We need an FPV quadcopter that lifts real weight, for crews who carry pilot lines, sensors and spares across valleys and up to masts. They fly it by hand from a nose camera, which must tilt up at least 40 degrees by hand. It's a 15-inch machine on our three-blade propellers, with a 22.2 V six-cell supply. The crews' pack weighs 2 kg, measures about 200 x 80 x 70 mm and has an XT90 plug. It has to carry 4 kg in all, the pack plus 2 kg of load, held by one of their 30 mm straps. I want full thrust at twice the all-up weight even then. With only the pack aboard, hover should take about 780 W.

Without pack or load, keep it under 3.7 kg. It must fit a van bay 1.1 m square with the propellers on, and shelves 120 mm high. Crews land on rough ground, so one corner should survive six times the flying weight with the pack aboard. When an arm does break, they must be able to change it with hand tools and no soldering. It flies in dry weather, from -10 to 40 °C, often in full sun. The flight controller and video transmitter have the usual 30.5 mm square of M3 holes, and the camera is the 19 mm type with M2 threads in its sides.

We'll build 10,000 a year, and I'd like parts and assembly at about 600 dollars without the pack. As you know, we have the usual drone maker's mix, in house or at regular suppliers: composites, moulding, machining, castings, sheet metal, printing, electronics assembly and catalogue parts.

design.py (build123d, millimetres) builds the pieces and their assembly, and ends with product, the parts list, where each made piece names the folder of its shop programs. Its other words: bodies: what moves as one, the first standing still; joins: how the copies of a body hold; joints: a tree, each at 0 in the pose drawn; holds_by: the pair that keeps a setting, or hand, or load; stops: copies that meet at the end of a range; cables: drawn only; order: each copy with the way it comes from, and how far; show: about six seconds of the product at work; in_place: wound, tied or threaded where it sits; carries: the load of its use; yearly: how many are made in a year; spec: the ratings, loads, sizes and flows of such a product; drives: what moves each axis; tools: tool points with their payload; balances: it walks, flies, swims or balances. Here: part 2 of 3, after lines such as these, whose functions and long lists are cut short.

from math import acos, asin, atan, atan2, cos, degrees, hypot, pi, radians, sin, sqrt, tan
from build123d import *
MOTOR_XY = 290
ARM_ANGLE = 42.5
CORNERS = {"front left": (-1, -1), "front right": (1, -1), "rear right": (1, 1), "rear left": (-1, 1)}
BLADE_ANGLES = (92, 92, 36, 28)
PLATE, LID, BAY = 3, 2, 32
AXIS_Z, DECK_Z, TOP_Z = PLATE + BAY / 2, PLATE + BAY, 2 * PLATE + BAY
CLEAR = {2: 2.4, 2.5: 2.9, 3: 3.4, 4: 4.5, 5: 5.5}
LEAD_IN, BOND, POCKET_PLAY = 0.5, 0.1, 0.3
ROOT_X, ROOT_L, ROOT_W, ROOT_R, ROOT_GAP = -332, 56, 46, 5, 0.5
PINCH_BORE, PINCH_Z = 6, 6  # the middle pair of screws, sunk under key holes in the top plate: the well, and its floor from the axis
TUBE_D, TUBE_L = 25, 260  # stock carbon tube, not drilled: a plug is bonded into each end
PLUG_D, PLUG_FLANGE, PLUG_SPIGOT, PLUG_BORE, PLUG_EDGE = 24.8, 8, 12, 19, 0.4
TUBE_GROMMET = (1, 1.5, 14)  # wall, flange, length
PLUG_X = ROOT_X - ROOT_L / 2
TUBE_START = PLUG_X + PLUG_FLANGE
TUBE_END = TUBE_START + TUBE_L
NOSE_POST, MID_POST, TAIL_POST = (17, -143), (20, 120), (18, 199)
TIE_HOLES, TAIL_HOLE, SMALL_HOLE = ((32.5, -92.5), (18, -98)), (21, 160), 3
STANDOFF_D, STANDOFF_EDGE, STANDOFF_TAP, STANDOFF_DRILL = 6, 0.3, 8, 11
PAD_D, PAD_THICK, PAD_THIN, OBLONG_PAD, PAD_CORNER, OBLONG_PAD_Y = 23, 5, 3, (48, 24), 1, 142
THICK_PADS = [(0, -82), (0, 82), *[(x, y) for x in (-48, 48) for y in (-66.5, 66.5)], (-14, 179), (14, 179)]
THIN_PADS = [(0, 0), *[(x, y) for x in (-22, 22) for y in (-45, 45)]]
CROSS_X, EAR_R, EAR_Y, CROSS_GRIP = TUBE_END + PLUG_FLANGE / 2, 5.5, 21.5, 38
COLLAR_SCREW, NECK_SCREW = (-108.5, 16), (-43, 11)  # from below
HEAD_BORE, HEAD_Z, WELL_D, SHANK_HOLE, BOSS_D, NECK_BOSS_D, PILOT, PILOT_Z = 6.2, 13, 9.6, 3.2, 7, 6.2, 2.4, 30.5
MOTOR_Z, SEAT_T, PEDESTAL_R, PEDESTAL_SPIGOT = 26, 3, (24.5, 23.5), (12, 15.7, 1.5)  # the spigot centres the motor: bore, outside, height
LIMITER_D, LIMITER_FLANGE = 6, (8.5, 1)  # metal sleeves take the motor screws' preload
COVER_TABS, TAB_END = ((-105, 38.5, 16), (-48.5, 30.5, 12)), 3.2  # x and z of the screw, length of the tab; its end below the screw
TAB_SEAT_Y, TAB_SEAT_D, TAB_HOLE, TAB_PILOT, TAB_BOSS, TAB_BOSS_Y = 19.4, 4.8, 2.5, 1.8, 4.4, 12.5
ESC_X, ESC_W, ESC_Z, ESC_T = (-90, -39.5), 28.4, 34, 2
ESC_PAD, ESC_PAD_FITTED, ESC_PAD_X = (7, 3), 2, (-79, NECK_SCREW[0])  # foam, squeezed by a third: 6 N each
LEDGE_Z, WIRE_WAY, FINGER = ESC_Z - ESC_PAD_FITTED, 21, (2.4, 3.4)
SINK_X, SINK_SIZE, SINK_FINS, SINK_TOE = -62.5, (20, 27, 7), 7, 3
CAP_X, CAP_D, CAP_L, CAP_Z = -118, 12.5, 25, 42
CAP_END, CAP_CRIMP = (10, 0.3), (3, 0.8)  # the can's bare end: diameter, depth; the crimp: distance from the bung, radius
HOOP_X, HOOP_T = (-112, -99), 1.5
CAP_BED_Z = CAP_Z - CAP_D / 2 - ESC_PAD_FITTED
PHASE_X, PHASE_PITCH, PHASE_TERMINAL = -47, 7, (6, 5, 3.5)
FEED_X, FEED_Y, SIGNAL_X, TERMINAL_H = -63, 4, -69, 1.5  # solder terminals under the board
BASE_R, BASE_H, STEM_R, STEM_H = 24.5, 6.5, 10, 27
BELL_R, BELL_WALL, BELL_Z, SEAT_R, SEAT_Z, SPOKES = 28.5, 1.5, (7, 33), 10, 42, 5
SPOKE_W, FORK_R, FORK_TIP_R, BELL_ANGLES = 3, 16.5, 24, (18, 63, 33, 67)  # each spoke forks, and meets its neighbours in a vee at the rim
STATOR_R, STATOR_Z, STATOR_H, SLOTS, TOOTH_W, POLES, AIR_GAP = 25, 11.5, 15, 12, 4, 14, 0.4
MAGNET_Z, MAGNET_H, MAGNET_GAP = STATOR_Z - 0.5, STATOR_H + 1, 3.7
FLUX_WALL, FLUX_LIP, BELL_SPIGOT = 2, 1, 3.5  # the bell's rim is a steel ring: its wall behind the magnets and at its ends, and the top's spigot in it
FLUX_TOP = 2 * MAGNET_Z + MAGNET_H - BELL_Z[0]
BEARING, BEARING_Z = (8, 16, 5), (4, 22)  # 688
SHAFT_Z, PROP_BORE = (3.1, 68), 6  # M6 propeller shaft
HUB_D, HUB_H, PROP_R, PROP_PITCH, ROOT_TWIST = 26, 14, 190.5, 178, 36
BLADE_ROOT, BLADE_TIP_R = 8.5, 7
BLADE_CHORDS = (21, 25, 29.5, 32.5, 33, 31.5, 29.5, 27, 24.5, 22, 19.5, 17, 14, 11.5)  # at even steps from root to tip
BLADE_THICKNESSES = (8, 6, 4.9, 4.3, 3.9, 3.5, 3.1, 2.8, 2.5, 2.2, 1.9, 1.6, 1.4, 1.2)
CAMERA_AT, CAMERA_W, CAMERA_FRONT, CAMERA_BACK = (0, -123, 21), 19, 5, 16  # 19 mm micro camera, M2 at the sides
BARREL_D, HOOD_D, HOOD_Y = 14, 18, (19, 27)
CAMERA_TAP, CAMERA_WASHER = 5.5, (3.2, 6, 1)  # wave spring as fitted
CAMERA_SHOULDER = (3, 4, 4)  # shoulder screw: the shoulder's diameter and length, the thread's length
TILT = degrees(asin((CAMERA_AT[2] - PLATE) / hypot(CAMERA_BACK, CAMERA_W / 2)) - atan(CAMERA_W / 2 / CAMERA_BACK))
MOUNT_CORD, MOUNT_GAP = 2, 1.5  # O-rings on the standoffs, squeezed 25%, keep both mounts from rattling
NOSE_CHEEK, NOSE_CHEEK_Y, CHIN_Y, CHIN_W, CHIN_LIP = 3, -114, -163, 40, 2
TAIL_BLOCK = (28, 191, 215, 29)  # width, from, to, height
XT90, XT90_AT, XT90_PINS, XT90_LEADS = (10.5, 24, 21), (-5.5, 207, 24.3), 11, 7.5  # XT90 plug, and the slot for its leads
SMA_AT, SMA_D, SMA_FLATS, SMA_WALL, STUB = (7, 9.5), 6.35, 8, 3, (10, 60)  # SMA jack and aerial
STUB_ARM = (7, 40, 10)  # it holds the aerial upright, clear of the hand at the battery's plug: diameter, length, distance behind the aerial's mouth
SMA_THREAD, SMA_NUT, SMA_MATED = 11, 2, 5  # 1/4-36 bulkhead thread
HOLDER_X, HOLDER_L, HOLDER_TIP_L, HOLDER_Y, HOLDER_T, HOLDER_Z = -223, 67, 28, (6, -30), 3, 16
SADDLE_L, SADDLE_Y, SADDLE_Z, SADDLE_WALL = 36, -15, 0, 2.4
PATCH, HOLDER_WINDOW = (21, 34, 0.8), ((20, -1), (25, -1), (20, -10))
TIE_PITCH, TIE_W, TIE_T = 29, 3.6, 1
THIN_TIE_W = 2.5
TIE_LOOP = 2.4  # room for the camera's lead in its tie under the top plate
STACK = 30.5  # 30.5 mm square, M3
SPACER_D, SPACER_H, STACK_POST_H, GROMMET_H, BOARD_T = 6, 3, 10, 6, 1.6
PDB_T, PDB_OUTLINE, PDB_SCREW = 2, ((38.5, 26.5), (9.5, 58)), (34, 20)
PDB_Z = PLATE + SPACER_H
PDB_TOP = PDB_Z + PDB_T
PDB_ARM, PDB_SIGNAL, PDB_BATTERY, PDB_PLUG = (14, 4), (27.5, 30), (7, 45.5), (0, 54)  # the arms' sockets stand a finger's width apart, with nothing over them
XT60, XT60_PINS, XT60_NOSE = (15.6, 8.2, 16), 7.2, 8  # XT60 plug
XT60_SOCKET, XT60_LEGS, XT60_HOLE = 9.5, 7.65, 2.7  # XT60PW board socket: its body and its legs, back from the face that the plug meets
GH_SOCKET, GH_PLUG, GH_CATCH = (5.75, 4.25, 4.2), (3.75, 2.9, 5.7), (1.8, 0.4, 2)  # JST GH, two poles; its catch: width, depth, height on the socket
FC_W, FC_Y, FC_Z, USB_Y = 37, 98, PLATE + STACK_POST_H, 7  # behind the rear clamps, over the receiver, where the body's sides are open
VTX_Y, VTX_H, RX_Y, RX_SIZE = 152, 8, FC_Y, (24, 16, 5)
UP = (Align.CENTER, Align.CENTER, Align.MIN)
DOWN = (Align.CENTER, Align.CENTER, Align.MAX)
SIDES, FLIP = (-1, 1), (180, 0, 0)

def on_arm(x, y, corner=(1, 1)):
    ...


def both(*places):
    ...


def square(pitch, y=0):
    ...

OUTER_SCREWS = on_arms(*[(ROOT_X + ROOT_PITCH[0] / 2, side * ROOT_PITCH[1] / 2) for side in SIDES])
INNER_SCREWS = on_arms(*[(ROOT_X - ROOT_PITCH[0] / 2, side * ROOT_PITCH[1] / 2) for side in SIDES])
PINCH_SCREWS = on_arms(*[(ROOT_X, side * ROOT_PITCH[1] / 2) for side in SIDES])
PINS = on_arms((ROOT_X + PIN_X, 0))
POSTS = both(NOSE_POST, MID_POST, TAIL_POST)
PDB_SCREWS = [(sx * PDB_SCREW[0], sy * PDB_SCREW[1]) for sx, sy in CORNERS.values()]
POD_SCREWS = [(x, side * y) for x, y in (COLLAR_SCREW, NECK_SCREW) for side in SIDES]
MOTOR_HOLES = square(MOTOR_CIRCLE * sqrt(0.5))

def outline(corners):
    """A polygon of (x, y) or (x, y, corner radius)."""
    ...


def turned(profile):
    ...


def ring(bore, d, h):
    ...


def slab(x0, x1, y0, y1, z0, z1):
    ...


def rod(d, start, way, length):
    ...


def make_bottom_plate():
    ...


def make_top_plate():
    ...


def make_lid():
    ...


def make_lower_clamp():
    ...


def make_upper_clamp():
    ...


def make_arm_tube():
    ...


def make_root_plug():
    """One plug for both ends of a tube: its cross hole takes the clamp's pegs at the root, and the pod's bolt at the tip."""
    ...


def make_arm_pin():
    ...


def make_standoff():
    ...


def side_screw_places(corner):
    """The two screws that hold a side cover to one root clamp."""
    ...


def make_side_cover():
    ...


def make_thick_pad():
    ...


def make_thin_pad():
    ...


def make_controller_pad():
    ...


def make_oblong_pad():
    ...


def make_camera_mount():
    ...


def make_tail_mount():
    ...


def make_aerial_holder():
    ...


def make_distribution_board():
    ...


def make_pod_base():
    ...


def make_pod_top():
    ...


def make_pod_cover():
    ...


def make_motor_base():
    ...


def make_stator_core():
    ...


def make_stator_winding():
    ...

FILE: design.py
def make_motor_bell():
    low, high = FLUX_TOP - BELL_SPIGOT, BELL_Z[1]
    inside, bore, nose = BELL_R - BELL_WALL, BEARING[0] / 2, 5.2
    yoke, seat = BELL_R - FLUX_WALL, BELL_R - FLUX_LIP
    fork = Vector(FORK_R, 0).rotate(Axis.Z, 180 / SPOKES)
    with BuildSketch() as windows:
        Circle(inside - 1)
        Circle(SEAT_R + 0.5, mode=Mode.SUBTRACT)
        with PolarLocations(0, SPOKES):
            for start, end in (((0, 0), fork), (fork, (FORK_TIP_R, 0)), ((fork.X, -fork.Y), (FORK_TIP_R, 0))):
                SlotArc(Edge.make_line(start, end), SPOKE_W, mode=Mode.SUBTRACT)
        with PolarLocations(FORK_TIP_R, SPOKES):
            Rectangle(2 * SPOKE_W, 2 * SPOKE_W, mode=Mode.SUBTRACT)
        fillet(windows.vertices(), 0.7)
    with BuildPart() as bell:
        add(turned([(yoke, low), (seat, low), (seat, FLUX_TOP), (BELL_R, FLUX_TOP), (BELL_R, high), (inside - 1, high + 1.5), (SEAT_R, SEAT_Z - 2), (SEAT_R, SEAT_Z),
                    (bore, SEAT_Z), (bore, STEM_H), (nose, STEM_H), (nose + 2, SEAT_Z - 6), (SEAT_R, SEAT_Z - 5), (yoke, FLUX_TOP)]))
        extrude(Plane.XY.offset(FLUX_TOP) * windows.sketch, SEAT_Z, dir=(0, 0, 1), mode=Mode.SUBTRACT)
    return bell.part


def make_flux_ring():
    """The steel that carries the flux from magnet to magnet, bonded onto the bell's spigot."""
    low, yoke, seat = BELL_Z[0], BELL_R - FLUX_WALL, BELL_R - FLUX_LIP
    return turned([(seat, low), (BELL_R, low), (BELL_R, FLUX_TOP), (seat, FLUX_TOP),
                   (seat, MAGNET_Z + MAGNET_H), (yoke, MAGNET_Z + MAGNET_H), (yoke, MAGNET_Z), (seat, MAGNET_Z)])


def make_magnet_ring():
    outside = BELL_R - FLUX_WALL
    with BuildPart() as magnets:
        with BuildSketch(Plane.XY.offset(MAGNET_Z)):
            Circle(outside - 0.3)
            Circle(STATOR_R + AIR_GAP, mode=Mode.SUBTRACT)
            with PolarLocations(outside, POLES):
                Rectangle(5, MAGNET_GAP, mode=Mode.SUBTRACT)
        extrude(amount=MAGNET_H)
        with Locations((0, 0, MAGNET_Z)):
            add(ring(2 * outside - 0.6, 2 * outside, MAGNET_H))
    return magnets.part


def make_motor_shaft():
    low, tip = SHAFT_Z
    r, thread, shoulder = BEARING[0] / 2, PROP_BORE / 2, SEAT_Z - 0.5
    return turned([(2, low), (r, low), (r, shoulder), (thread, shoulder), (thread, tip - 0.6), (thread - 0.6, tip), (1, tip), (1, tip - 2), (0, tip - 2), (0, low + 9), (2, low + 9)])


def make_bell_screw():
    z = SHAFT_Z[0]
    return turned([(0, z - 3), (2, z - 3), (3.8, z - 1.6), (3.8, z - 1), (5.2, z - 1), (5.2, z), (2, z), (2, z + 7), (0, z + 7)])


def make_bell_o_ring():
    with BuildPart() as o_ring:
        Torus(BEARING[0] / 2 + 0.5, 0.5)
    return o_ring.part


def blade_section(r, chord, thickness):
    """A cambered aerofoil whose high edge leads toward +y."""
    twist = min(atan(PROP_PITCH / (2 * pi * r)), radians(ROOT_TWIST))
    middle = HUB_H / 2 + r / PROP_R

    def at(s, side):
        t = 5 * thickness * (0.2969 * sqrt(s) - 0.126 * s - 0.3516 * s ** 2 + 0.2843 * s ** 3 - 0.1015 * s ** 4) + 0.15 * s
        along, up = chord * (0.5 - s), 0.14 * chord * (s * (1 - s) - 0.2) + side * t
        return r, along * cos(twist) - up * sin(twist), middle + along * sin(twist) + up * cos(twist)

    stations = (1, 0.75, 0.5, 0.28, 0.12, 0.03)
    points = [at(s, 1) for s in stations] + [at(0, 0)] + [at(s, -1) for s in reversed(stations)]
    return Face(Wire([Edge.make_spline(points, parameters=list(range(len(points)))), Edge.make_line(points[-1], points[0])]))


def make_anticlockwise_propeller():
    with BuildPart() as blade:
        step = (PROP_R + 0.5 - BLADE_ROOT) / (len(BLADE_CHORDS) - 1)
        loft([blade_section(BLADE_ROOT + k * step, *row) for k, row in enumerate(zip(BLADE_CHORDS, BLADE_THICKNESSES))])
        with BuildSketch(), Locations((PROP_R - BLADE_TIP_R, 0)):
            Rectangle(2 * BLADE_TIP_R, 4 * BLADE_TIP_R, align=(Align.MIN, Align.CENTER))
            Circle(BLADE_TIP_R, mode=Mode.SUBTRACT)
        extrude(amount=HUB_H, mode=Mode.SUBTRACT)
    with BuildPart() as propeller:
        Cylinder(HUB_D / 2, HUB_H, align=UP)
        with PolarLocations(0, 3):
            add(blade.part)
        Hole(PROP_BORE / 2 + 0.03, 2 * HUB_H)
    return propeller.part


def make_clockwise_propeller():
    with BuildPart() as propeller:
        add(mirror(make_anticlockwise_propeller(), Plane.XZ, mode=Mode.PRIVATE))
    return propeller.part


# ---------------------------------------------------------------- bought: electronics

def make_speed_controller():
    top = ESC_Z + ESC_T
    with BuildPart() as esc:
        add(slab(*ESC_X, -ESC_W / 2, ESC_W / 2, ESC_Z, top))
        add(slab(SINK_X - SINK_SIZE[0] / 2, SINK_X + SINK_SIZE[0] / 2, -12, 12, top, top + 1))  # transistors
        add(slab(ESC_X[0] + 6, ESC_X[0] + 13, -3.5, 3.5, top, top + 1))  # processor
        add([rod(d, (x, y, ESC_Z), (0, 0, -1), TERMINAL_H) for d, x, y in ((5, FEED_X, -FEED_Y), (5, FEED_X, FEED_Y), (2.5, SIGNAL_X, 0))])  # terminals of its leads
    return esc.part


def make_phase_terminal():
    with BuildPart() as terminal:
        Box(*PHASE_TERMINAL, align=UP)
        fillet(terminal.edges().filter_by_position(Axis.Z, 1, PHASE_TERMINAL[2]), 1.5)
    return terminal.part


def make_controller_sink():
    length, width, high = SINK_SIZE
    foot = ESC_Z + ESC_T + 1
    with BuildPart() as sink:
        with Locations((SINK_X, 0, foot)):
            Box(length, width, 2, align=UP)
            with GridLocations((length - 1.6) / (SINK_FINS - 1), 1, SINK_FINS, 1):
                Box(1.6, width, high, align=UP)
        add(slab(SINK_X - length / 2 - SINK_TOE, SINK_X, -width / 2, width / 2, foot, foot + 2))
    return sink.part


def make_controller_capacitor():
    with BuildPart() as capacitor:
        add(rod(CAP_D, (CAP_X, 0, CAP_Z), (1, 0, 0), CAP_L))
        fillet(capacitor.edges().filter_by(GeomType.CIRCLE), 1)
        add(rod(CAP_END[0], (CAP_X, 0, CAP_Z), (1, 0, 0), CAP_END[1]), mode=Mode.SUBTRACT)
        with Locations(Location((CAP_X + CAP_END[1], 0, CAP_Z), (0, 90, 0))), PolarLocations(0, 2, 45, 180):
            Box(0.8 * CAP_END[0], 0.4, CAP_END[1], align=UP, mode=Mode.SUBTRACT)  # scored vent
        with Locations(Location((CAP_X + CAP_L - CAP_CRIMP[0], 0, CAP_Z), (0, 90, 0))):
            Torus(CAP_D / 2 + CAP_CRIMP[1] / 4, CAP_CRIMP[1], mode=Mode.SUBTRACT)
        for side in SIDES:
            add([rod(1, (CAP_X + CAP_L, side * 2.5, CAP_Z - 2), (1, 0, 0), 6), rod(1.2, (CAP_X + CAP_L + 6, side * 2.5, CAP_Z - 1.2), (0, 0, -1), CAP_Z - 1.2 - ESC_Z - ESC_T)])
            with Locations((CAP_X + CAP_L + 6, side * 2.5, ESC_Z + ESC_T)):
                Cone(2, 0.7, 1.2, align=UP)  # solder fillet
    return capacitor.part


def make_flight_controller():
    low, top = (GROMMET_H - BOARD_T) / 2, (GROMMET_H + BOARD_T) / 2
    with BuildPart() as board:
        with BuildSketch(Plane.XY.offset(low)):
            RectangleRounded(FC_W, FC_W, 3)
        extrude(amount=BOARD_T)
        with Locations(*square(STACK)):
            Hole(2, GROMMET_H)
        with Locations((0, -3, top)):
            Box(10, 10, 1.4, align=UP)  # processor
        with Locations((8.5, -5, top), (-8.5, -7, top)):
            Box(3, 3, 1, align=UP)  # gyroscope, barometer
        add(slab(-FC_W / 2, -11, USB_Y - 4.5, USB_Y + 4.5, top, top + 3.2))  # USB-C
        add([slab(-11.5, 11.5, side * FC_W / 2, side * (FC_W / 2 - 4), top, top + 3) for side in SIDES])  # sockets
    return board.part


def make_grommet():
    low, top = (GROMMET_H - BOARD_T) / 2, (GROMMET_H + BOARD_T) / 2
    return turned([(1.5, 0), (3, 0), (3, low), (2, low), (2, top), (3, top), (3, GROMMET_H), (1.5, GROMMET_H)])


def make_video_transmitter():
    with BuildPart() as unit:
        with BuildSketch():
            RectangleRounded(FC_W, FC_W, 3)
        extrude(amount=VTX_H)
        with Locations((0, 0, VTX_H)), GridLocations(3.5, 1, 7, 1):
            Box(2, FC_W, 3, align=DOWN, mode=Mode.SUBTRACT)
        with Locations(*square(STACK)):
            Hole(3.2 / 2)
    return unit.part


def make_receiver():
    with BuildPart() as unit:
        Box(*RX_SIZE, align=UP)
        fillet(unit.edges().filter_by(Axis.Y), 1)
    return unit.part


def make_patch_aerial():
    with BuildPart() as aerial:
        with BuildSketch():
            RectangleRounded(*PATCH[:2], 1.5)
        extrude(amount=PATCH[2])
    return aerial.part


def make_camera():
    with BuildPart() as camera:
        add(slab(-CAMERA_W / 2, CAMERA_W / 2, -CAMERA_FRONT, CAMERA_BACK, -CAMERA_W / 2, CAMERA_W / 2))
        fillet(camera.edges().filter_by(Axis.Y), 2)
        add([rod(BARREL_D, (0, 0, 0), (0, -1, 0), HOOD_Y[0]), rod(BARREL_D + 2, (0, -CAMERA_FRONT, 0), (0, -1, 0), 2.5), rod(HOOD_D, (0, -HOOD_Y[0], 0), (0, -1, 0), HOOD_Y[1] - HOOD_Y[0])])
        add(rod(HOOD_D - 2, (0, -HOOD_Y[1], 0), (0, 1, 0), 1), mode=Mode.SUBTRACT)
        add([rod(2, (side * CAMERA_W / 2, 0, 0), (-side, 0, 0), CAMERA_TAP) for side in SIDES], mode=Mode.SUBTRACT)
    return camera.part


def make_camera_lens():
    with BuildPart() as lens:
        with BuildSketch():
            with BuildLine():
                r, y = HOOD_D / 2 - 1, -HOOD_Y[1]
                Polyline((0, y - 2), (0, y + 1), (r, y + 1), (r, y))
                RadiusArc((r, y), (0, y - 2), 17)
            make_face()
        revolve(axis=Axis.Y)
    return lens.part


def make_battery_plug():
    w, length, h = XT90
    with BuildPart() as plug:
        Box(w, length, h)
        chamfer(plug.edges().filter_by(Axis.Y).group_by(Axis.Z)[0], 1.5)
        add(slab(1 - w / 2, w / 2 - 1, 3, length / 2, 1.8 - h / 2, h / 2 - 1), mode=Mode.SUBTRACT)
        add([rod(4.5, (0, 3, side * XT90_PINS / 2), (0, 1, 0), length / 2 - 4) for side in SIDES])
    return plug.part


def xt60_section(inset):
    """Two bevelled corners, beside the minus pole, key it."""
    w, h, bevel = XT60[0] / 2 - inset, XT60[1] / 2 - inset, 2.4
    return Plane.YZ * outline([(w, h, 0.5), (bevel - w, h), (-w, h - bevel), (-w, bevel - h), (bevel - w, -h), (w, -h, 0.5)])


def make_arm_socket():
    with BuildPart() as socket:
        extrude(xt60_section(0), XT60_SOCKET, dir=(-1, 0, 0))
        extrude(xt60_section(0.8), XT60_NOSE, dir=(1, 0, 0))
        add([rod(3.5, (0, side * XT60_PINS / 2, 0), (1, 0, 0), XT60_NOSE) for side in SIDES], mode=Mode.SUBTRACT)
        add([rod(XT60_HOLE - 0.2, (-XT60_LEGS, side * XT60_PINS / 2, 0), (0, 0, -1), XT60[1] / 2 + PDB_T + 1) for side in SIDES])
    return socket.part


def make_arm_plug():
    with BuildPart() as plug:
        extrude(xt60_section(0), XT60[2], dir=(1, 0, 0))
        extrude(xt60_section(0.8), XT60_NOSE, dir=(1, 0, 0), mode=Mode.SUBTRACT)
        add([rod(3.5, (1, side * XT60_PINS / 2, 0), (1, 0, 0), XT60_NOSE) for side in SIDES])
    return plug.part


def make_signal_socket():
    with BuildPart() as socket:
        Box(*GH_SOCKET, align=UP)
        with Locations((0, 0, 1)):
            Box(*GH_PLUG, align=UP, mode=Mode.SUBTRACT)
        (width, deep, z), wall = GH_CATCH, GH_SOCKET[1] / 2
        extrude(Plane.YZ * outline([(wall, z), (wall + deep, z), (wall, z + 3 * deep)]), width / 2, both=True)
    return socket.part


def make_signal_plug():
    (width, deep, z), wall, top = GH_CATCH, GH_SOCKET[1] / 2, GH_PLUG[2] + 1
    latch = [(0, top), (wall + 2 * deep, top), (wall + 2 * deep, z - 1), (wall + deep, z - 1), (wall, z), (wall + deep, z), (wall + deep, top - 1), (0, top - 1)]
    with BuildPart() as plug:
        with Locations((0, 0, 1)):
            Box(*GH_PLUG, align=UP)
        extrude(Plane.YZ * outline(latch), width / 2, both=True)
    return plug.part


def make_aerial_jack():
    with BuildPart() as jack:
        with BuildSketch():
            RegularPolygon(SMA_FLATS / 2, 6, major_radius=False)
        extrude(amount=-3)
        Cylinder(2, 8, align=DOWN)
        Cylinder(SMA_D / 2, SMA_THREAD, align=UP)
    return jack.part


def make_video_aerial():
    """An upright stub, on a side arm from a right-angle plug."""
    (d, length), (thick, out, back) = STUB, STUB_ARM
    r, end = d / 2 - 0.5, back + thick / 2 + 0.5
    with BuildPart() as aerial:
        add(rod(d, (-d / 2, out, back), (1, 0, 0), length))
        fillet(aerial.faces().sort_by(Axis.X)[-1].edges(), 2)
        add(rod(thick, (0, 0, back), (0, 1, 0), out))
        add(turned([(SMA_D / 2, 0), (r, 0), (r, end), (0, end), (0, SMA_MATED), (SMA_D / 2, SMA_MATED)]))
    return aerial.part


def make_holder_tie():
    r = TUBE_D / 2
    touch = lambda y, z, way: (r * cos(a := atan2(z, y) + way * acos(r / hypot(y, z))), r * sin(a))
    with BuildSketch() as held:
        Circle(r)
        add(outline([touch(HOLDER_Y[0], HOLDER_Z, -1), (HOLDER_Y[0], HOLDER_Z), (SADDLE_Y, HOLDER_Z), (SADDLE_Y, SADDLE_Z), touch(SADDLE_Y, SADDLE_Z, 1)]))
    with BuildPart() as tie:
        with BuildSketch(Plane.YZ):
            offset(held.sketch, TIE_T)
            add(held.sketch, mode=Mode.SUBTRACT)
        extrude(amount=TIE_W / 2, both=True)
        add(slab(-2.5, 2.5, SADDLE_Y - 4, SADDLE_Y - 0.5, SADDLE_Z, SADDLE_Z + 5))
    return tie.part


def make_lead_tie():
    span = hypot(TIE_HOLES[0][0] - TIE_HOLES[1][0], TIE_HOLES[0][1] - TIE_HOLES[1][1])
    with BuildPart() as tie:
        with BuildSketch(Plane.XZ):
            RectangleRounded(span + TIE_T, PLATE + TIE_LOOP + 2 * TIE_T, 1.2)
            Rectangle(span - TIE_T, PLATE + TIE_LOOP, mode=Mode.SUBTRACT)
        extrude(amount=THIN_TIE_W / 2, both=True)
    return tie.part


# ---------------------------------------------------------------- bought: fasteners

def screw(d, length, head, key):
    """head: its outline as (radius, height), from the shank outward and up."""
    crown = head[-1][1]
    with BuildPart() as piece:
        add(turned([(0, -length), (0.38 * d, -length), (d / 2, 0.12 * d - length), *head, (0, crown)]))
        with BuildSketch(Plane.XY.offset(crown)):
            RegularPolygon(key / 2, 6, major_radius=False)
        extrude(amount=-0.36 * d, mode=Mode.SUBTRACT)
    return piece.part


def cap_screw(d, length):
    r, key = {3: (2.75, 2.5), 4: (3.5, 3)}[d]
    return screw(d, length, [(d / 2, 0), (r, 0), (r, 0.9 * d), (0.9 * r, d)], key)


def button_screw(d, length):
    r, h, key = {2.2: (2.1, 1.8, 1.3), 2.9: (2.8, 2.4, 2), 2.5: (2.35, 1.4, 1.5), 3: (2.85, 1.65, 2)}[d]
    return screw(d, length, [(d / 2, 0), (r, 0), (r, 0.2 * h), (0.8 * r, 0.7 * h), (0.46 * r, h)], key)


def sunk_screw(length, d=3):
    return screw(d, length, [(d / 2, -0.62 * d), (1.12 * d, 0)], {3: 2, 4: 2.5}[d])

def make_camera_screw():
    d, shoulder, threaded = CAMERA_SHOULDER
    return screw(2, shoulder + threaded, [(1, -shoulder), (d / 2, -shoulder), (d / 2, 0), (d, 0), (d, 1.8), (0.9 * d, 2)], 2)


def make_motor_limiter():
    bore, r, (flange, t) = CLEAR[4] / 2, LIMITER_D / 2, LIMITER_FLANGE
    return turned([(bore, t), (flange / 2, t), (flange / 2, 0), (r, 0), (r, 0.5 - SEAT_T), (r - 0.2, -SEAT_T), (bore, -SEAT_T)])


def lock_nut(d):
    flats, body, high = {3: (5.5, 2.4, 4), 4: (7, 3.2, 5), 6: (10, 5.2, 7)}[d]
    with BuildPart() as nut:
        with BuildSketch():
            RegularPolygon(flats / 2, 6, major_radius=False)
        extrude(amount=body)
        with Locations((0, 0, body)):
            Cone(0.47 * flats, 0.4 * flats, high - body, align=UP)
        Hole(d / 2, 2 * high)
    return nut.part


def make_mount_ring():
    with BuildPart() as o_ring:
        Torus((STANDOFF_D + MOUNT_CORD) / 2, MOUNT_CORD / 2)
    return o_ring.part


def make_tube_grommet():
    r, (wall, flange, length) = PLUG_BORE / 2, TUBE_GROMMET
    rim = PLUG_D / 2 - 1
    return turned([(r - wall, -flange, 0.6), (rim, -flange), (rim, 0), (r, 0), (r, length - 1), (r - 0.6, length), (r - wall, length)])


def make_jack_nut():
    with BuildPart() as nut:
        with BuildSketch():
            RegularPolygon(SMA_FLATS / 2, 6, major_radius=False)
        extrude(amount=SMA_NUT)
        Hole(SMA_D / 2)
    return nut.part


# ---------------------------------------------------------------- places

ARMS = [Location((sx * MOTOR_XY, sy * MOTOR_XY, 0), degrees(atan2(sy * sin(radians(ARM_ANGLE)), sx * cos(radians(ARM_ANGLE))))) for sx, sy in CORNERS.values()]
MOTORS = [arm * Location((0, 0, MOTOR_Z)) for arm in ARMS]
ROTORS = [Location((sx * MOTOR_XY, sy * MOTOR_XY, MOTOR_Z), angle) for (sx, sy), angle in zip(CORNERS.values(), BLADE_ANGLES)]
BELLS = [Location((sx * MOTOR_XY, sy * MOTOR_XY, MOTOR_Z), angle) for (sx, sy), angle in zip(CORNERS.values(), BELL_ANGLES)]
NUT_SEATS, BOLT_SEATS = ([arm * Location((CROSS_X, side * CROSS_GRIP / 2, AXIS_Z), (-90 * side, 0, 0)) for arm in ARMS] for side in SIDES)
LIMITER_SEATS = [motor * Location((x, y, -SEAT_T), FLIP) for motor in MOTORS for x, y in MOTOR_HOLES]
ARM_TIPS = [arm * Location((TUBE_END + PLUG_FLANGE, 0, AXIS_Z), (0, -90, 90)) for arm in ARMS]
ARM_ROOTS = [arm * Location((PLUG_X, 0, AXIS_Z), (0, 90, 0)) for arm in ARMS]
ARM_PLUGS = [Location((sx * PDB_ARM[0], sy * (PDB_ARM[1] + XT60_LEGS), PDB_TOP + XT60[1] / 2), 90 * sy) for sx, sy in CORNERS.values()]
SIGNAL_PLUGS = [Location((sx * PDB_SIGNAL[0], sy * PDB_SIGNAL[1], PDB_TOP), 90 + 90 * sy) for sx, sy in CORNERS.values()]
ESC_PADS = [*[Location((x, side * NECK_SCREW[1], LEDGE_Z)) for x in ESC_PAD_X for side in SIDES], Location((sum(HOOP_X) / 2, 0, CAP_BED_Z))]
HOLDERS = [ARMS[2] * Location((HOLDER_X, 0, AXIS_Z)), ARMS[3] * Location((HOLDER_X, 0, AXIS_Z), 180)]
TAB_SCREWS = [arm * Location((x, side * TAB_SEAT_Y, z), (-90 * side, 0, 0)) for arm in ARMS for x, z, _ in COVER_TABS for side in SIDES]
SIDE_SCREWS = [place for corner in CORNERS.values() for place in side_screw_places(corner)]
CAMERA_SIDES = [Location(CAMERA_AT) * Location((0, 0, 0), (0, 90 * side, 0)) * Location((0, 0, CAMERA_W / 2 + NOSE_CHEEK)) for side in SIDES]
JACK = Plane((SMA_AT[0], TAIL_BLOCK[2] - POCKET_PLAY - SMA_WALL, SMA_AT[1]), (0, 0, 1), (0, 1, 0)).location
LEAD_TIE = Location((-(TIE_HOLES[0][0] + TIE_HOLES[1][0]) / 2, (TIE_HOLES[0][1] + TIE_HOLES[1][1]) / 2, TOP_Z - (PLATE + TIE_LOOP) / 2),
                    degrees(atan2(TIE_HOLES[1][1] - TIE_HOLES[0][1], TIE_HOLES[0][0] - TIE_HOLES[1][0])))


def copies(piece, places):
    return [place * piece for place in places]


def level(places, z, turn=(0, 0, 0)):
    return [Location((x, y, z), turn) for x, y in places]


def within(frames, *places):
    return [frame * place for frame in frames for place in places]


if __name__ == "__main__":
    assembly = Compound(children=[
        Location() * make_bottom_plate(),  # Bottom plate-1
        Location((0, 0, DECK_Z)) * make_top_plate(),  # Top plate-1
        Location((0, 0, TOP_Z)) * make_lid(),  # Lid-1
        *copies(make_lower_clamp(), within(ARMS, Location((ROOT_X, 0, AXIS_Z)))),  # Lower clamp
        *copies(make_upper_clamp(), within(ARMS, Location((ROOT_X, 0, AXIS_Z), FLIP))),  # Upper clamp
        *copies(make_arm_tube(), within(ARMS, Location((TUBE_START, 0, AXIS_Z)))),  # Arm tube
        *copies(make_root_plug(), ARM_ROOTS),  # Root plug
        *copies(make_root_plug(), ARM_TIPS),  # Tip plug
        *copies(make_tube_grommet(), ARM_ROOTS),  # Tube grommet
        *copies(make_arm_plug(), ARM_PLUGS),  # Arm plug
        *copies(make_arm_socket(), ARM_PLUGS),  # Arm socket
        *copies(make_signal_plug(), SIGNAL_PLUGS),  # Signal plug
        *copies(make_signal_socket(), SIGNAL_PLUGS),  # Signal socket
        *copies(make_arm_pin(), level(PINS, DECK_Z)),  # Arm pin
        *copies(make_standoff(), level(POSTS, PLATE)),  # Standoff
        *copies(sunk_screw(8), level(OUTER_SCREWS + INNER_SCREWS + POSTS, 0, FLIP)),  # Belly screw
        *copies(cap_screw(3, 12), level(PINCH_SCREWS, AXIS_Z + PINCH_Z)),  # Pinch screw
        *copies(button_screw(3, 25), level(OUTER_SCREWS, TOP_Z)),  # Clamp screw
        *copies(button_screw(3, 30), level(INNER_SCREWS, TOP_Z + LID)),  # Lid screw
        *copies(button_screw(3, 8), level(POSTS, TOP_Z)),  # Deck screw
        *copies(make_side_cover(), [Location(), Location((0, 0, 0), 180)]),  # Side cover
        *copies(button_screw(2.5, 8), SIDE_SCREWS),  # Side screw
        *copies(make_thick_pad(), level(THICK_PADS, TOP_Z)),  # Thick pad
        *copies(make_thin_pad(), level(THIN_PADS, TOP_Z + LID)),  # Thin pad
        Location((0, OBLONG_PAD_Y, TOP_Z)) * make_oblong_pad(),  # Oblong pad-1
        Location((0, 0, PLATE)) * make_camera_mount(),  # Camera mount-1
        Location(CAMERA_AT) * make_camera(),  # Camera-1
        Location(CAMERA_AT) * make_camera_lens(),  # Camera lens-1
        *copies(ring(*CAMERA_WASHER), CAMERA_SIDES),  # Camera washer
        *copies(make_camera_screw(), within(CAMERA_SIDES, Location((0, 0, CAMERA_WASHER[2])))),  # Camera screw
        LEAD_TIE * make_lead_tie(),  # Lead tie-1
        Location((0, 0, PLATE)) * make_tail_mount(),  # Tail mount-1
        *copies(make_mount_ring(), level(both(NOSE_POST, TAIL_POST), DECK_Z - MOUNT_GAP / 2)),  # Mount ring
        Location(XT90_AT) * make_battery_plug(),  # Battery plug-1
        JACK * make_aerial_jack(),  # Aerial jack-1
        JACK * Location((0, 0, SMA_WALL)) * make_jack_nut(),  # Jack nut-1
        JACK * Location((0, 0, SMA_THREAD - SMA_MATED)) * make_video_aerial(),  # Video aerial-1
        *copies(make_aerial_holder(), HOLDERS),  # Aerial holder
        *copies(make_patch_aerial(), within(HOLDERS, Location((0, sum(HOLDER_Y) / 2, HOLDER_Z)))),  # Patch aerial
        *copies(make_holder_tie(), within(HOLDERS, *level(both((TIE_PITCH / 2, 0)), 0))),  # Holder tie
        *copies(sunk_screw(16), level(PDB_SCREWS, 0, FLIP)),  # Board screw
        *copies(sunk_screw(25), level(square(STACK, FC_Y), 0, FLIP)),  # Stack screw
        *copies(sunk_screw(20), level(square(STACK, VTX_Y), 0, FLIP)),  # Transmitter screw
        *copies(ring(3.2, SPACER_D, SPACER_H), level(PDB_SCREWS + square(STACK, VTX_Y), PLATE)),  # Spacer
        Location((0, 0, PDB_Z)) * make_distribution_board(),  # Distribution board-1
        *copies(ring(3, SPACER_D, STACK_POST_H), level(square(STACK, FC_Y), PLATE)),  # Stack post
        Location((0, FC_Y, FC_Z)) * make_flight_controller(),  # Flight controller-1
        *copies(make_grommet(), level(square(STACK, FC_Y), FC_Z)),  # Grommet
        Location((0, VTX_Y, PDB_Z)) * make_video_transmitter(),  # Video transmitter-1
        *copies(lock_nut(3), level(square(STACK, FC_Y), FC_Z + GROMMET_H) + level(square(STACK, VTX_Y), PDB_Z + VTX_H) + level(PDB_SCREWS, PDB_TOP)),  # Stack nut
        Location((0, RX_Y, PLATE)) * make_receiver(),  # Receiver-1
        *copies(make_pod_base(), ARMS),  # Pod base
        *copies(make_pod_top(), ARMS),  # Pod top
        *copies(make_pod_cover(), ARMS),  # Pod cover
        *copies(button_screw(2.9, 16), within(ARMS, *level(POD_SCREWS, HEAD_Z, FLIP))),  # Pod screw
        *copies(cap_screw(4, 45), BOLT_SEATS),  # Cross bolt
        *copies(lock_nut(4), NUT_SEATS),  # Cross nut
        *copies(button_screw(2.2, 6.5), TAB_SCREWS),  # Cover screw
        *copies(make_speed_controller(), ARMS),  # Speed controller
        *copies(make_controller_sink(), ARMS),  # Controller sink
        *copies(make_controller_capacitor(), ARMS),  # Controller capacitor
        *copies(make_phase_terminal(), within(ARMS, *level([(PHASE_X, k * PHASE_PITCH) for k in (-1, 0, 1)], ESC_Z + ESC_T))),  # Phase terminal
        *copies(make_controller_pad(), within(ARMS, *ESC_PADS)),  # Controller pad
        *copies(make_motor_limiter(), LIMITER_SEATS),  # Motor limiter
        *copies(cap_screw(4, 10), within(LIMITER_SEATS, Location((0, 0, LIMITER_FLANGE[1])))),  # Motor screw
        *copies(make_motor_base(), MOTORS),  # Motor base
        *copies(make_stator_core(), MOTORS),  # Stator core
        *copies(make_stator_winding(), MOTORS),  # Stator winding
        *copies(ring(11, *BEARING[1:]), within(MOTORS, *[Location((0, 0, z)) for z in BEARING_Z])),  # Bearing outer ring
        *copies(ring(BEARING[0], 10.6, BEARING[2]), within(ROTORS, *[Location((0, 0, z)) for z in BEARING_Z])),  # Bearing inner ring
        *copies(make_motor_bell(), BELLS),  # Motor bell
        *copies(make_flux_ring(), BELLS),  # Flux ring
        *copies(make_magnet_ring(), ROTORS),  # Magnet ring
        *copies(make_motor_shaft(), ROTORS),  # Motor shaft
        *copies(make_bell_o_ring(), within(ROTORS, Location((0, 0, (SHAFT_Z[0] + BEARING_Z[0]) / 2)))),  # Bell O-ring
        *copies(make_bell_screw(), ROTORS),  # Bell screw
        *copies(make_clockwise_propeller(), within(ROTORS[0::2], Location((0, 0, SEAT_Z)))),  # Clockwise propeller
        *copies(make_anticlockwise_propeller(), within(ROTORS[1::2], Location((0, 0, SEAT_Z)))),  # Anticlockwise propeller
        *copies(ring(6.4, 12, 1.6), within(ROTORS, Location((0, 0, SEAT_Z + HUB_H)))),  # Propeller washer
        *copies(lock_nut(6), within(ROTORS, Location((0, 0, SEAT_Z + HUB_H + 1.6)))),  # Propeller nut
    ])


# ---------------------------------------------------------------- wiring


def cable(d, colour, corners, bodies=("frame", "frame")):
    """A cable along straight runs, with round bends at the corners."""
    points = [Vector(*c) for c in corners]
    runs = [b - a for a, b in zip(points, points[1:])]
    through = [(points[0], runs[0].normalized())]
    for at, before, after in zip(points[1:], runs, runs[1:]):
        u, v = before.normalized(), after.normalized()
        reach = max(3.3 * d * tan(radians(u.get_angle(v)) / 2), 1)
        for place, way in ((at - u * reach, u), (at + v * reach, v)):
            if (place - through[-1][0]).dot(way) > 1:
                through.append((place, way))
    if (points[-1] - through[-1][0]).length <= 1:
        through.pop()
    through.append((points[-1], runs[-1].normalized()))
    return {"d": d, "finish": colour + " rubber",
            "through": [[bodies[k > 0], [round(v, 2) for v in place], [round(v, 3) for v in way]] for k, (place, way) in enumerate(through)]}


def harness(colours, corners, pitch=(1.2, 0, 0), bodies=("frame", "frame")):
    """Thin cores side by side."""
    shifts = [Vector(*pitch) * (k - (len(colours) - 1) / 2) for k in range(len(colours))]
    return [cable(0.9, colour, [tuple(Vector(*c) + shift) for c in corners], bodies) for colour, shift in zip(colours, shifts)]


FC_SOCKET_Z, TIE_Z = FC_Z + (GROMMET_H + BOARD_T) / 2 + 1.5, DECK_Z - TIE_LOOP / 2
FC_FRONT, FC_REAR = FC_Y - FC_W / 2, FC_Y + FC_W / 2
FEED_D, FLOOR_RUN_Z, HIGH_RUN_Z = 3.5, PLATE + 1.2, XT90_AT[2] + XT90_PINS / 2
LEAD_X, LEAD_Z = -125, AXIS_Z - 5.5  # from here on the feeds lie under the cross bolt, and the signal pair over it
SLACK_X, SLACK_R, SLACK_TURNS = (-320, -160), 5, 2.5  # a loose twist in each tube gives and takes the 8 mm that its plug travels


def twisted(side):
    """The corners of one feed's loose twist."""
    (x0, x1), steps = SLACK_X, round(6 * SLACK_TURNS)
    return [(x0 + (x1 - x0) * k / steps, side * SLACK_R * cos(k * pi / 3), AXIS_Z + side * SLACK_R * sin(k * pi / 3)) for k in range(steps + 1)]


def arm_cables(corner):
    sx, sy = corner
    arm = lambda *places: [(*on_arm(x, y, corner), z) for x, y, z in places]
    feeds, plug_end, plug_z, under = [], PDB_ARM[1] + XT60_LEGS + XT60[2], PDB_TOP + XT60[1] / 2, ESC_Z - TERMINAL_H
    for pole, colour in zip(SIDES, ("black", "red")):
        side = pole * sx * sy
        x, y, far = PDB_ARM[0] - side * XT60_PINS / 2, side * (FEED_D - 0.5), -side * FEED_D / 2
        knee = (x - on_arm(0, y)[0]) / cos(radians(ARM_ANGLE))
        feeds.append(cable(FEED_D, colour, [(sx * x, sy * plug_end, plug_z), *arm((knee, y, plug_z), (TUBE_START, y, AXIS_Z - 2), *twisted(side), (LEAD_X, far, LEAD_Z),
                                                                                 (FEED_X, far, LEAD_Z), (FEED_X, -side * FEED_Y, under))]))
    x, y, over, beside = sx * PDB_SIGNAL[0], sy * PDB_SIGNAL[1], AXIS_Z + 5, AXIS_Z + 4.5
    signal = cable(1.6, "white", [(x, y, PDB_TOP + 1 + GH_PLUG[2]), (x, y, over), *arm((PLUG_X - 11, 0, over), (TUBE_START, 0, over), (SLACK_X[0], 0, AXIS_Z), (SLACK_X[1], 0, AXIS_Z),
                                                                                     (LEAD_X, 0, beside), (SIGNAL_X, 0, beside), (SIGNAL_X, 0, under))])
    lead_z, pad_z = MOTOR_Z + 3.7, ESC_Z + ESC_T + 2
    phases = [cable(2.6, "black", arm((PHASE_X + PHASE_TERMINAL[0] / 2, k * PHASE_PITCH, pad_z), (PHASE_X + 7, k * PHASE_PITCH, pad_z), (-BELL_R - 1, k * 3.5, lead_z), (-BASE_R, k * 3.5, lead_z)))
              for k in (-1, 0, 1)]
    return [*feeds, signal, *phases]


def aerial_cable(corner):
    arm = lambda *places: [(*on_arm(x, y, corner), z) for x, y, z in places]
    top = AXIS_Z + HOLDER_Z + PATCH[2]
    slack = [(-258, 14.6, AXIS_Z), (-264, 20, AXIS_Z), (-271, 20.5, AXIS_Z), (-277, 14.6, AXIS_Z - 3)] if corner[0] < 0 else [(-280, 14.6, AXIS_Z)]
    return cable(1.2, "black", [*arm((HOLDER_X - 5, sum(HOLDER_Y) / 2 + PATCH[1] / 2, top), (HOLDER_X - 5, 8, top), (HOLDER_X - 6, 14.6, AXIS_Z + 7), (HOLDER_X - 9, 14.6, AXIS_Z - 2), (HOLDER_X - 24, 14.6, AXIS_Z - 2),
                                     *slack, (-292, 19, 8), (-303, 28, PLATE + 2.5)), (corner[0] * 26, RX_Y, PLATE + 2.5), (corner[0] * RX_SIZE[0] / 2, RX_Y, PLATE + 2.5)])


def battery_cable(side, colour):
    x, y, z = side * PDB_BATTERY[0], PDB_BATTERY[1], XT90_AT[2] + side * XT90_PINS / 2
    return cable(6.5, colour, [(XT90_AT[0], XT90_AT[1] - XT90[1] / 2, z), (XT90_AT[0], 184, z), (side * 3.6, 160, z), (side * 3.6, 125, HIGH_RUN_Z), (side * 3.6, 80, HIGH_RUN_Z),
                               (x, y, HIGH_RUN_Z), (x, y, PDB_TOP)])


# Rails. Battery: 6 cells, 22.2 V (25.2 V full), 35 A in hover, 144 A for seconds; XT90 plug, two 8 AWG leads to the distribution board.
#   That board carries an XT60 socket (60 A peak) and a signal socket for each arm. Two 14 AWG leads run from the plug through the tube to the 80 A speed controller,
#   and three 16 AWG phase wires on to the motor (40 A peak). They pass the cross bolt at its plain shank.
#   The battery's leads, and each controller's leads and plugs, are fitted on the bench; only the phase wires are soldered in place, from above.
#   As on all such aircraft this rail has no fuse: each speed controller limits its own current. A 2 A fuse feeds the two regulators.
# 5 V, 0.55 A through a plug of 1 A, from the distribution board: flight controller (gyroscope, accelerometer, barometer), and through it receiver and camera.
# 9 V, 0.45 A, from the distribution board: video transmitter, through the flight controller's socket. The same lead senses the battery.
# Each speed controller takes its throttle by a twisted pair from its signal socket, and reports the speed that it reads off the windings.
#   The board's lead carries these four signals to the flight controller.
# Each twisted pair, and each aerial's coaxial lead with the screen that is its return, is drawn as one cable
# The motors have no brakes or encoders. Stop: the pilot's enable switch or a lost link stops all four; pulling the plug isolates.
CABLES = [
    battery_cable(1, "red"), battery_cable(-1, "black"),
    *[lead for corner in CORNERS.values() for lead in arm_cables(corner)],
    *harness(("white", "orange", "black", "white", "black", "green", "white", "black", "red", "white"),
             [(0, PDB_PLUG[1] + 2.5, PDB_TOP + 2), (0, 64, PDB_TOP + 2), (0, FC_FRONT - 6, FC_SOCKET_Z), (0, FC_FRONT, FC_SOCKET_Z)], (1.25, 0, 0)),
    *harness(("red", "black", "yellow"), [(0, CAMERA_AT[1] + CAMERA_BACK, CAMERA_AT[2] + 5), (0, -98, CAMERA_AT[2] + 5), (-12, -103, 27), (-24, -104, TIE_Z), (-21, -89, TIE_Z),
                                          (-9, -79, 24), (0, -72, 14), (0, -64, FLOOR_RUN_Z), (0, 60, FLOOR_RUN_Z), (9, 69, FLOOR_RUN_Z), (9, FC_FRONT - 5, FC_SOCKET_Z), (9, FC_FRONT, FC_SOCKET_Z)],
             (1.3, 0, 0.6), ("camera", "frame")),
    *[core for colours, x, y, z in ((("orange", "black", "yellow"), -5, VTX_Y - FC_W / 2, PDB_Z + 3), (("red", "black", "white"), 5, RX_Y + RX_SIZE[1] / 2, PLATE + 2.5))
      for core in harness(colours, [(x, FC_REAR, FC_SOCKET_Z), (x, FC_REAR + 8, FC_SOCKET_Z), (x, FC_REAR + 8, z), (x, y, z)])],
    cable(1.8, "black", [(SMA_AT[0], VTX_Y + FC_W / 2, SMA_AT[1]), (SMA_AT[0], JACK.position.Y - 8, SMA_AT[1])]),
    aerial_cable((1, 1)), aerial_cable((-1, 1)),
]


# ---------------------------------------------------------------- product

def named(piece, first, last=None):
    return [f"{piece}-{k}" for k in range(first, (last or first) + 1)]


def share(piece, arm, each=1):
    """The copies of a piece that belong to one arm."""
    return named(piece, arm * each + 1, (arm + 1) * each)


def propeller(arm):
    return f"{('Clockwise', 'Anticlockwise')[arm % 2]} propeller-{arm // 2 + 1}"


def turning(arm):
    return [*(c for piece in ("Motor bell", "Flux ring", "Magnet ring", "Motor shaft", "Bell O-ring", "Bell screw") for c in share(piece, arm)), *share("Bearing inner ring", arm, 2)]


def standing(arm):
    return [*(c for piece in ("Motor base", "Stator core", "Stator winding") for c in share(piece, arm)), *share("Bearing outer ring", arm, 2)]


def put(names, way=(0, 0, 1), travel=60):
    return {"put": names, "from": list(way), "travel": travel}


def facing(place):
    return [round(v, 4) for v in Plane(place).z_dir]


def along(arm, way):
    return [round(way * v, 4) for v in Plane(ARMS[arm]).x_dir]


def arm_steps(k):
    below, inward = (0, 0, -1), along(k, -1)
    # both plugs are bonded with epoxy on a flat jig, which holds their cross holes square to each other
    spar = [put(share("Arm tube", k)), put(share("Root plug", k), inward, 20), put(share("Tip plug", k), along(k, 1), 20), put(share("Tube grommet", k), inward, 20)]
    top = [put(share("Pod top", k)), put(share("Controller pad", k, len(ESC_PADS)))]
    base = [put(share("Pod base", k)), put(share("Motor limiter", k, 4), below), put(standing(k) + turning(k)), put(share("Motor screw", k, 4), below)]
    controller = [c for piece in ("Speed controller", "Controller sink", "Controller capacitor") for c in share(piece, k)] + share("Phase terminal", k, 3)
    cover_screws = share("Cover screw", k, 4)
    return [{"group": f"spar {k + 1}", "steps": spar}, {"group": f"pod top {k + 1}", "steps": top}, {"group": f"pod base {k + 1}", "steps": base},
            {"group": f"arm {k + 1}", "steps": [
                # the controller comes wired: a cord draws its plugs and leads through the tube while the pod is open below
                put([f"@spar {k + 1}"]), put([f"@pod top {k + 1}"]), put(controller), put([f"@pod base {k + 1}"], below, 100),
                put(share("Cross bolt", k), facing(BOLT_SEATS[k])), put(share("Cross nut", k), facing(NUT_SEATS[k]), 20),
                put(share("Pod screw", k, 4), below), put(share("Pod cover", k)),
                *[put(cover_screws[j::2], facing(TAB_SCREWS[4 * k + j]), 20) for j in (0, 1)]]}]


def clamp_steps(k):
    return [{"group": f"upper clamp {k + 1}", "steps": [put(share("Upper clamp", k)), put(share("Arm pin", k))]}]


def made(folder, material, finish, **more):
    return {"folder": folder, "material": material, "finish": finish, **more}


def bought(name, finish, material=None, grams=None, **more):
    return {"bought": name, "finish": finish, **({"material": material} if material else {}), **({"grams": grams} if grams else {}), **more}


def thread(d, pitch, start, end, male=False):
    return {"male": male, "d": d, "pitch": pitch, "from": list(start), "to": list(end)}


PLATE_ALLOY = "aluminium 7075-T6"
PLATE_FINISH = "#343536 anodised"  # matt, dyed to the tubes' grey, and sealed
ALUMINIUM, CAST_ALUMINIUM, SHEET_ALUMINIUM, STAINLESS = "aluminium 6061-T6", "aluminium A380", "aluminium 5052-H32", "stainless steel 304"
NYLON = "PA6-GF30"  # black, and stabilised against sunlight
RUBBER, FOAM = "rubber EPDM", "foam"  # the foam is firm silicone sponge, with adhesive on one face
CARBON, BLACK, ANODISED, SCREW = "#343536 plastic", "#1f1f20 plastic", "black anodised", "blackened steel"
MOTOR = "brushless outrunner motor 5015, 330 rpm/V, 50 milliohm, 22.2 V, 40 A peak, N42SH magnets"  # with its controller at least 80% efficient in hover, at 0.37 N m and 3900 rpm
ESC = "brushless speed controller 80 A, 6 to 8 cells, with heat sink, 1000 uF 50 V capacitor and leads"
FLIGHT = "flight controller 30.5 mm, 5 V 1.5 W, with gyroscope, barometer and grommets"
CAMERA = "FPV camera 19 mm, 5 V 0.6 W"
ARM_NUMBERS = range(4)
ROTOR_NAMES = [f"{name} rotor" for name in CORNERS]
SPIN = (-1, 1, -1, 1)
BELOW = (0, 0, -1)

# Screws with thread lock are bought with it dry on the thread. The camera's have a nylon patch: no locker touches its ABS case.
# Tightening, counted above the drag of patch or nylon ring, which the driver measures as it runs each screw down:
#   root clamps 0.4 N m, evenly; pod screws and cross bolts 0.5 N m; side screws 0.4 N m; cover screws 0.15 N m;
#   camera screws 0.1 N m, on their shoulders, so that only the wave springs press the cheeks; motor screws, on their limiters, 1.5 N m; propeller nuts 3 N m.
product = {
    "name": "15 inch FPV quadcopter",
    "yearly": 10000,
    "pieces": {
        "Bottom plate": made("bottom_plate", PLATE_ALLOY, PLATE_FINISH),
        "Top plate": made("top_plate", PLATE_ALLOY, PLATE_FINISH),
        "Lid": made("lid", PLATE_ALLOY, PLATE_FINISH),
        "Lower clamp": made("lower_clamp", CAST_ALUMINIUM, "#1f1f20 paint"),
        "Upper clamp": made("upper_clamp", CAST_ALUMINIUM, "#1f1f20 paint"),
        "Root plug": made("root_plug", ALUMINIUM, ANODISED),
        "Tip plug": made("root_plug", ALUMINIUM, ANODISED),
        "Arm pin": made("arm_pin", STAINLESS, "stainless steel"),
        "Standoff": made("standoff", ALUMINIUM, ANODISED),
        "Side cover": made("side_cover", SHEET_ALUMINIUM, ANODISED),
        "Thick pad": made("thick_pad", RUBBER, "#2b2b2b rubber"),
        "Thin pad": made("thin_pad", RUBBER, "#2b2b2b rubber"),
        "Oblong pad": made("oblong_pad", RUBBER, "#2b2b2b rubber"),
        "Camera mount": made("camera_mount", NYLON, BLACK),
        "Tail mount": made("tail_mount", NYLON, BLACK),
        "Aerial holder": made("aerial_holder", NYLON, BLACK),
        "Pod base": made("pod_base", NYLON, BLACK),
        "Pod top": made("pod_top", NYLON, BLACK),
        "Pod cover": made("pod_cover", NYLON, BLACK),
        "Controller pad": made("controller_pad", FOAM, "#3a3a3a rubber"),
        "Distribution board": made("distribution_board", "FR4", "green plastic"),
        "Arm tube": bought("roll-wrapped carbon fibre tube 25 x 22 x 260, twill, plies at 0, 45 and 90 degrees", CARBON, "carbon fibre", 45),
        "Mount ring": {"bought": "ORING 6x2"},
        "Tube grommet": bought("rubber sleeve grommet for a 19 mm bore", "black rubber", RUBBER),
        "Belly screw": bought("ISO10642 M3x8 with thread lock", "stainless steel"),
        "Pinch screw": bought("ISO4762 M3x12 with thread lock", SCREW),
        "Clamp screw": bought("ISO7380 M3x25 with thread lock", "stainless steel"),
        "Lid screw": bought("ISO7380 M3x30 with thread lock", "stainless steel"),
        "Deck screw": bought("ISO7380 M3x8 with thread lock", "stainless steel"),
        "Side screw": bought("ISO7380 M2.5x8 with thread lock", "stainless steel"),
        "Camera washer": bought("wave spring 3.2 x 6, free height 1.8, 15 N at 1.0", SCREW, "spring steel"),
        "Camera screw": bought("shoulder screw 3 x 4, M2, with nylon patch", SCREW, "bolt steel 23MnB4",
                               threads=[thread(2, 0.4, (0, 0, -CAMERA_SHOULDER[1]), (0, 0, -sum(CAMERA_SHOULDER[1:])), True)]),
        "Board screw": bought("ISO10642 M3x16", "stainless steel"),
        "Stack screw": bought("ISO10642 M3x25", "stainless steel"),
        "Transmitter screw": bought("ISO10642 M3x20", "stainless steel"),
        "Stack nut": {"bought": "ISO10511 M3"},
        "Motor limiter": bought("knurled, flanged compression limiter M4 x 3", ANODISED, ALUMINIUM),
        "Pod screw": bought("TAPPING 2.9x16", SCREW),
        "Cross bolt": bought("ISO4762 M4x45", SCREW),
        "Cross nut": bought("ISO10511 M4", SCREW),
        "Cover screw": bought("TAPPING 2.2x6.5", SCREW),
        "Motor screw": bought("ISO4762 M4x10 with thread lock", SCREW),
        "Propeller washer": bought("ISO7089 M6", SCREW),
        "Propeller nut": bought("ISO7040 M6", SCREW),
        "Spacer": bought("nylon spacer 6 x 3.2 x 3", BLACK, "PA6"),
        "Stack post": bought("nylon threaded spacer M3 x 10", BLACK, "PA6", threads=[thread(3, 0.5, (0, 0, 0), (0, 0, STACK_POST_H))]),
        "Holder tie": bought("cable tie 3.6 x 150", BLACK, "PA6", flexible=True),
        "Lead tie": bought("cable tie 2.5 x 100", BLACK, "PA6", flexible=True),
        "Motor base": bought(MOTOR, ANODISED, ALUMINIUM, 28, threads=[thread(4, 0.7, (x, y, 0), (x, y, BASE_H)) for x, y in MOTOR_HOLES]),
        "Stator core": bought(MOTOR, "steel", "electrical steel M270-35A", 98),
        "Stator winding": bought(MOTOR, "#4a2616 paint", "copper", 48),
        "Bearing outer ring": bought(MOTOR, "steel", "bearing steel 100Cr6", 2.6),
        "Bearing inner ring": bought(MOTOR, "steel", "bearing steel 100Cr6", 1.4),
        "Motor bell": bought(MOTOR, "#141415 paint", ALUMINIUM, 16),
        "Flux ring": bought(MOTOR, "#141415 paint", "mild steel S235", 54),
        "Magnet ring": bought(MOTOR, "steel", "neodymium", 17),
        "Motor shaft": bought(MOTOR, "stainless steel", "stainless steel 420", 19, threads=[thread(6, 1, (0, 0, SEAT_Z + 10), (0, 0, SHAFT_Z[1]), True)]),
        "Bell O-ring": bought(MOTOR, "black rubber", "rubber NBR"),
        "Bell screw": bought(MOTOR, "stainless steel", "stainless steel 304"),
        "Clockwise propeller": bought("propeller 15 x 7, three blades, clockwise", "#2a2a2b plastic", "PA6-GF30", 60),
        "Anticlockwise propeller": bought("propeller 15 x 7, three blades, anticlockwise", "#2a2a2b plastic", "PA6-GF30", 60),
        "Speed controller": bought(ESC, "#14503c plastic", "FR4", 16),
        "Controller sink": bought(ESC, "aluminium", ALUMINIUM, 7),
        "Controller capacitor": bought(ESC, "#16302a plastic", ALUMINIUM, 5),
        "Phase terminal": bought(ESC, "tin", "copper"),
        "Flight controller": bought(FLIGHT, "#1c2c48 plastic", "FR4", 10),
        "Grommet": bought(FLIGHT, "blue rubber", "silicone"),
        "Video transmitter": bought("video transmitter 5.8 GHz, 9 V 4 W, 30.5 mm, with heat sink", "aluminium", ALUMINIUM, 22),
        "Receiver": bought("radio control receiver 2.4 GHz, two aerials, 5 V 0.5 W", BLACK, "FR4", 4),
        "Patch aerial": bought("self-adhesive film aerial 2.4 GHz with lead", "#333431 plastic", "FR4", 2),
        "Aerial jack": bought("SMA bulkhead jack with lead", "brass", "brass C360", 4, threads=[thread(SMA_D, 0.706, (0, 0, 1), (0, 0, SMA_THREAD), True)]),
        "Jack nut": bought("SMA bulkhead nut 1/4-36", "brass", "brass C360", threads=[thread(SMA_D, 0.706, (0, 0, 0), (0, 0, SMA_NUT))]),
        "Video aerial": bought("upright stub aerial 5.8 GHz on a stiff 40 mm side arm, with right-angle SMA plug", BLACK, "ABS", 9, threads=[thread(SMA_D, 0.706, (0, 0, 0), (0, 0, SMA_MATED))]),
        "Battery plug": bought("XT90 battery connector, 90 A, 180 A peak", "#0e0e0e plastic", "PA6", 9),
        "Arm plug": bought("XT60 connector, male, 30 A, 60 A peak", "yellow plastic", "PA6", 3.5),
        "Arm socket": bought("XT60PW connector, female, for boards, 30 A, 60 A peak", "yellow plastic", "PA6", 3.5),
        "Signal plug": bought("JST GH connector plug, 2 poles", "white plastic", "PA6"),
        "Signal socket": bought("JST GH connector header, 2 poles, top entry", "white plastic", "PA6"),

        "Camera": bought(CAMERA, "#19191a plastic", "ABS", 10, threads=[thread(2, 0.4, (side * CAMERA_W / 2, 0, 0), (side * (CAMERA_W / 2 - CAMERA_TAP), 0, 0)) for side in SIDES]),
        "Camera lens": bought(CAMERA, "#8c8f92 plastic", "glass", 1),
    },
    "bodies": {
        "frame": ["Bottom plate-1"],
        **{name: [*turning(k), propeller(k), *share("Propeller washer", k), *share("Propeller nut", k)] for k, name in enumerate(ROTOR_NAMES)},
        "camera": ["Camera-1", "Camera lens-1", *named("Camera washer", 1, 2), *named("Camera screw", 1, 2)],
    },
    "joins": [
        *[[f"Arm pin-{k + 1}", f"Upper clamp-{k + 1}", "press"] for k in ARM_NUMBERS],
        *[[f"Arm tube-{k + 1}", f"Upper clamp-{k + 1}", "clamp"] for k in ARM_NUMBERS],
        *[[f"{end}-{k + 1}", f"Arm tube-{k + 1}", "glue"] for k in ARM_NUMBERS for end in ("Root plug", "Tip plug")],
        *[[f"{inner}-{k + 1}", f"{outer}-{k + 1}", "press"] for k in ARM_NUMBERS  # each drawn as squeezed
          for inner, outer in (("Tube grommet", "Root plug"), ("Arm socket", "Arm plug"))],
        *[[f"Signal plug-{k + 1}", f"Signal socket-{k + 1}", "snap"] for k in ARM_NUMBERS],
        *[[f"{kind} socket-{k + 1}", "Distribution board-1", "solder"] for k in ARM_NUMBERS for kind in ("Arm", "Signal")],
        *[[sleeve, f"Pod base-{k + 1}", "press"] for k in ARM_NUMBERS for sleeve in share("Motor limiter", k, 4)],  # knurled, and melted in with a hot iron
        *[[f"Arm tube-{k + 1}", f"Pod top-{k + 1}", "clamp"] for k in ARM_NUMBERS],
        *[[pad, "Top plate-1", "glue"] for pad in named("Thick pad", 1, len(THICK_PADS)) + ["Oblong pad-1"]],
        *[[pad, "Lid-1", "glue"] for pad in named("Thin pad", 1, len(THIN_PADS))],
        *[[f"Controller {part}-{k + 1}", f"Speed controller-{k + 1}", how] for k in ARM_NUMBERS for part, how in (("sink", "glue"), ("capacitor", "solder"))],
        *[[terminal, f"Speed controller-{k + 1}", "solder"] for k in ARM_NUMBERS for terminal in share("Phase terminal", k, 3)],
        *[[pad, f"Pod top-{k + 1}", "glue"] for k in ARM_NUMBERS for pad in share("Controller pad", k, len(ESC_PADS))],
        ["Battery plug-1", "Tail mount-1", "glue"],  # epoxy, which keys into the shell's grip grooves; these are not drawn
        ["Receiver-1", "Bottom plate-1", "glue"],  # by double-sided tape
        ["Lead tie-1", "Top plate-1", "tie"],
        *[[f"Patch aerial-{k + 1}", f"Aerial holder-{k + 1}", "glue"] for k in (0, 1)],
        *[[tie, held, "tie"] for k in (0, 1) for tie in share("Holder tie", k, 2) for held in (f"Aerial holder-{k + 1}", f"Arm tube-{k + 3}")],
    ],
    "joints": [
        *[{"name": name, "type": "hinge", "on": "frame", "moves": name, "at": list(ROTORS[k].position), "axis": [0, 0, SPIN[k]]} for k, name in enumerate(ROTOR_NAMES)],
        {"name": "camera tilt", "type": "hinge", "on": "frame", "moves": "camera", "at": list(CAMERA_AT), "axis": [-1, 0, 0], "range": [0, round(TILT, 1)], "holds_by": ["Camera washer-1", "Camera mount-1"]},
    ],
    "stops": [{"joint": "camera tilt", "at": 0, "between": ["Camera-1", "Camera mount-1"]}, {"joint": "camera tilt", "at": round(TILT, 1), "between": ["Camera-1", "Bottom plate-1"]}],
    # 330 rpm/V gives 0.029 N m/A: 0.7 N m at 24 A, 1.04 N m at 36 A and 6500 rpm for full thrust, 1.16 N m at the peak of 40 A
    "drives": [{"joint": name, "by": [f"Stator core-{k + 1}", f"Magnet ring-{k + 1}"], "rated": 0.7, "peak": 1.16, "speed": 6500 * 6} for k, name in enumerate(ROTOR_NAMES)],
    # no tool: all that is strapped onto the pads, the 2 kg battery and 2 kg more; 144 N of thrust is then twice the flying weight
    "tools": [{"on": "Lid-1", "at": [0, 0, TOP_Z + PAD_THICK], "payload_kg": 4}],
    "carries": [{"on": named("Thin pad", 1, len(THIN_PADS)) + named("Thick pad", 1, 6), "newtons": 120}],  # that load at 3 g
    "balances": True,
    "cables": CABLES,
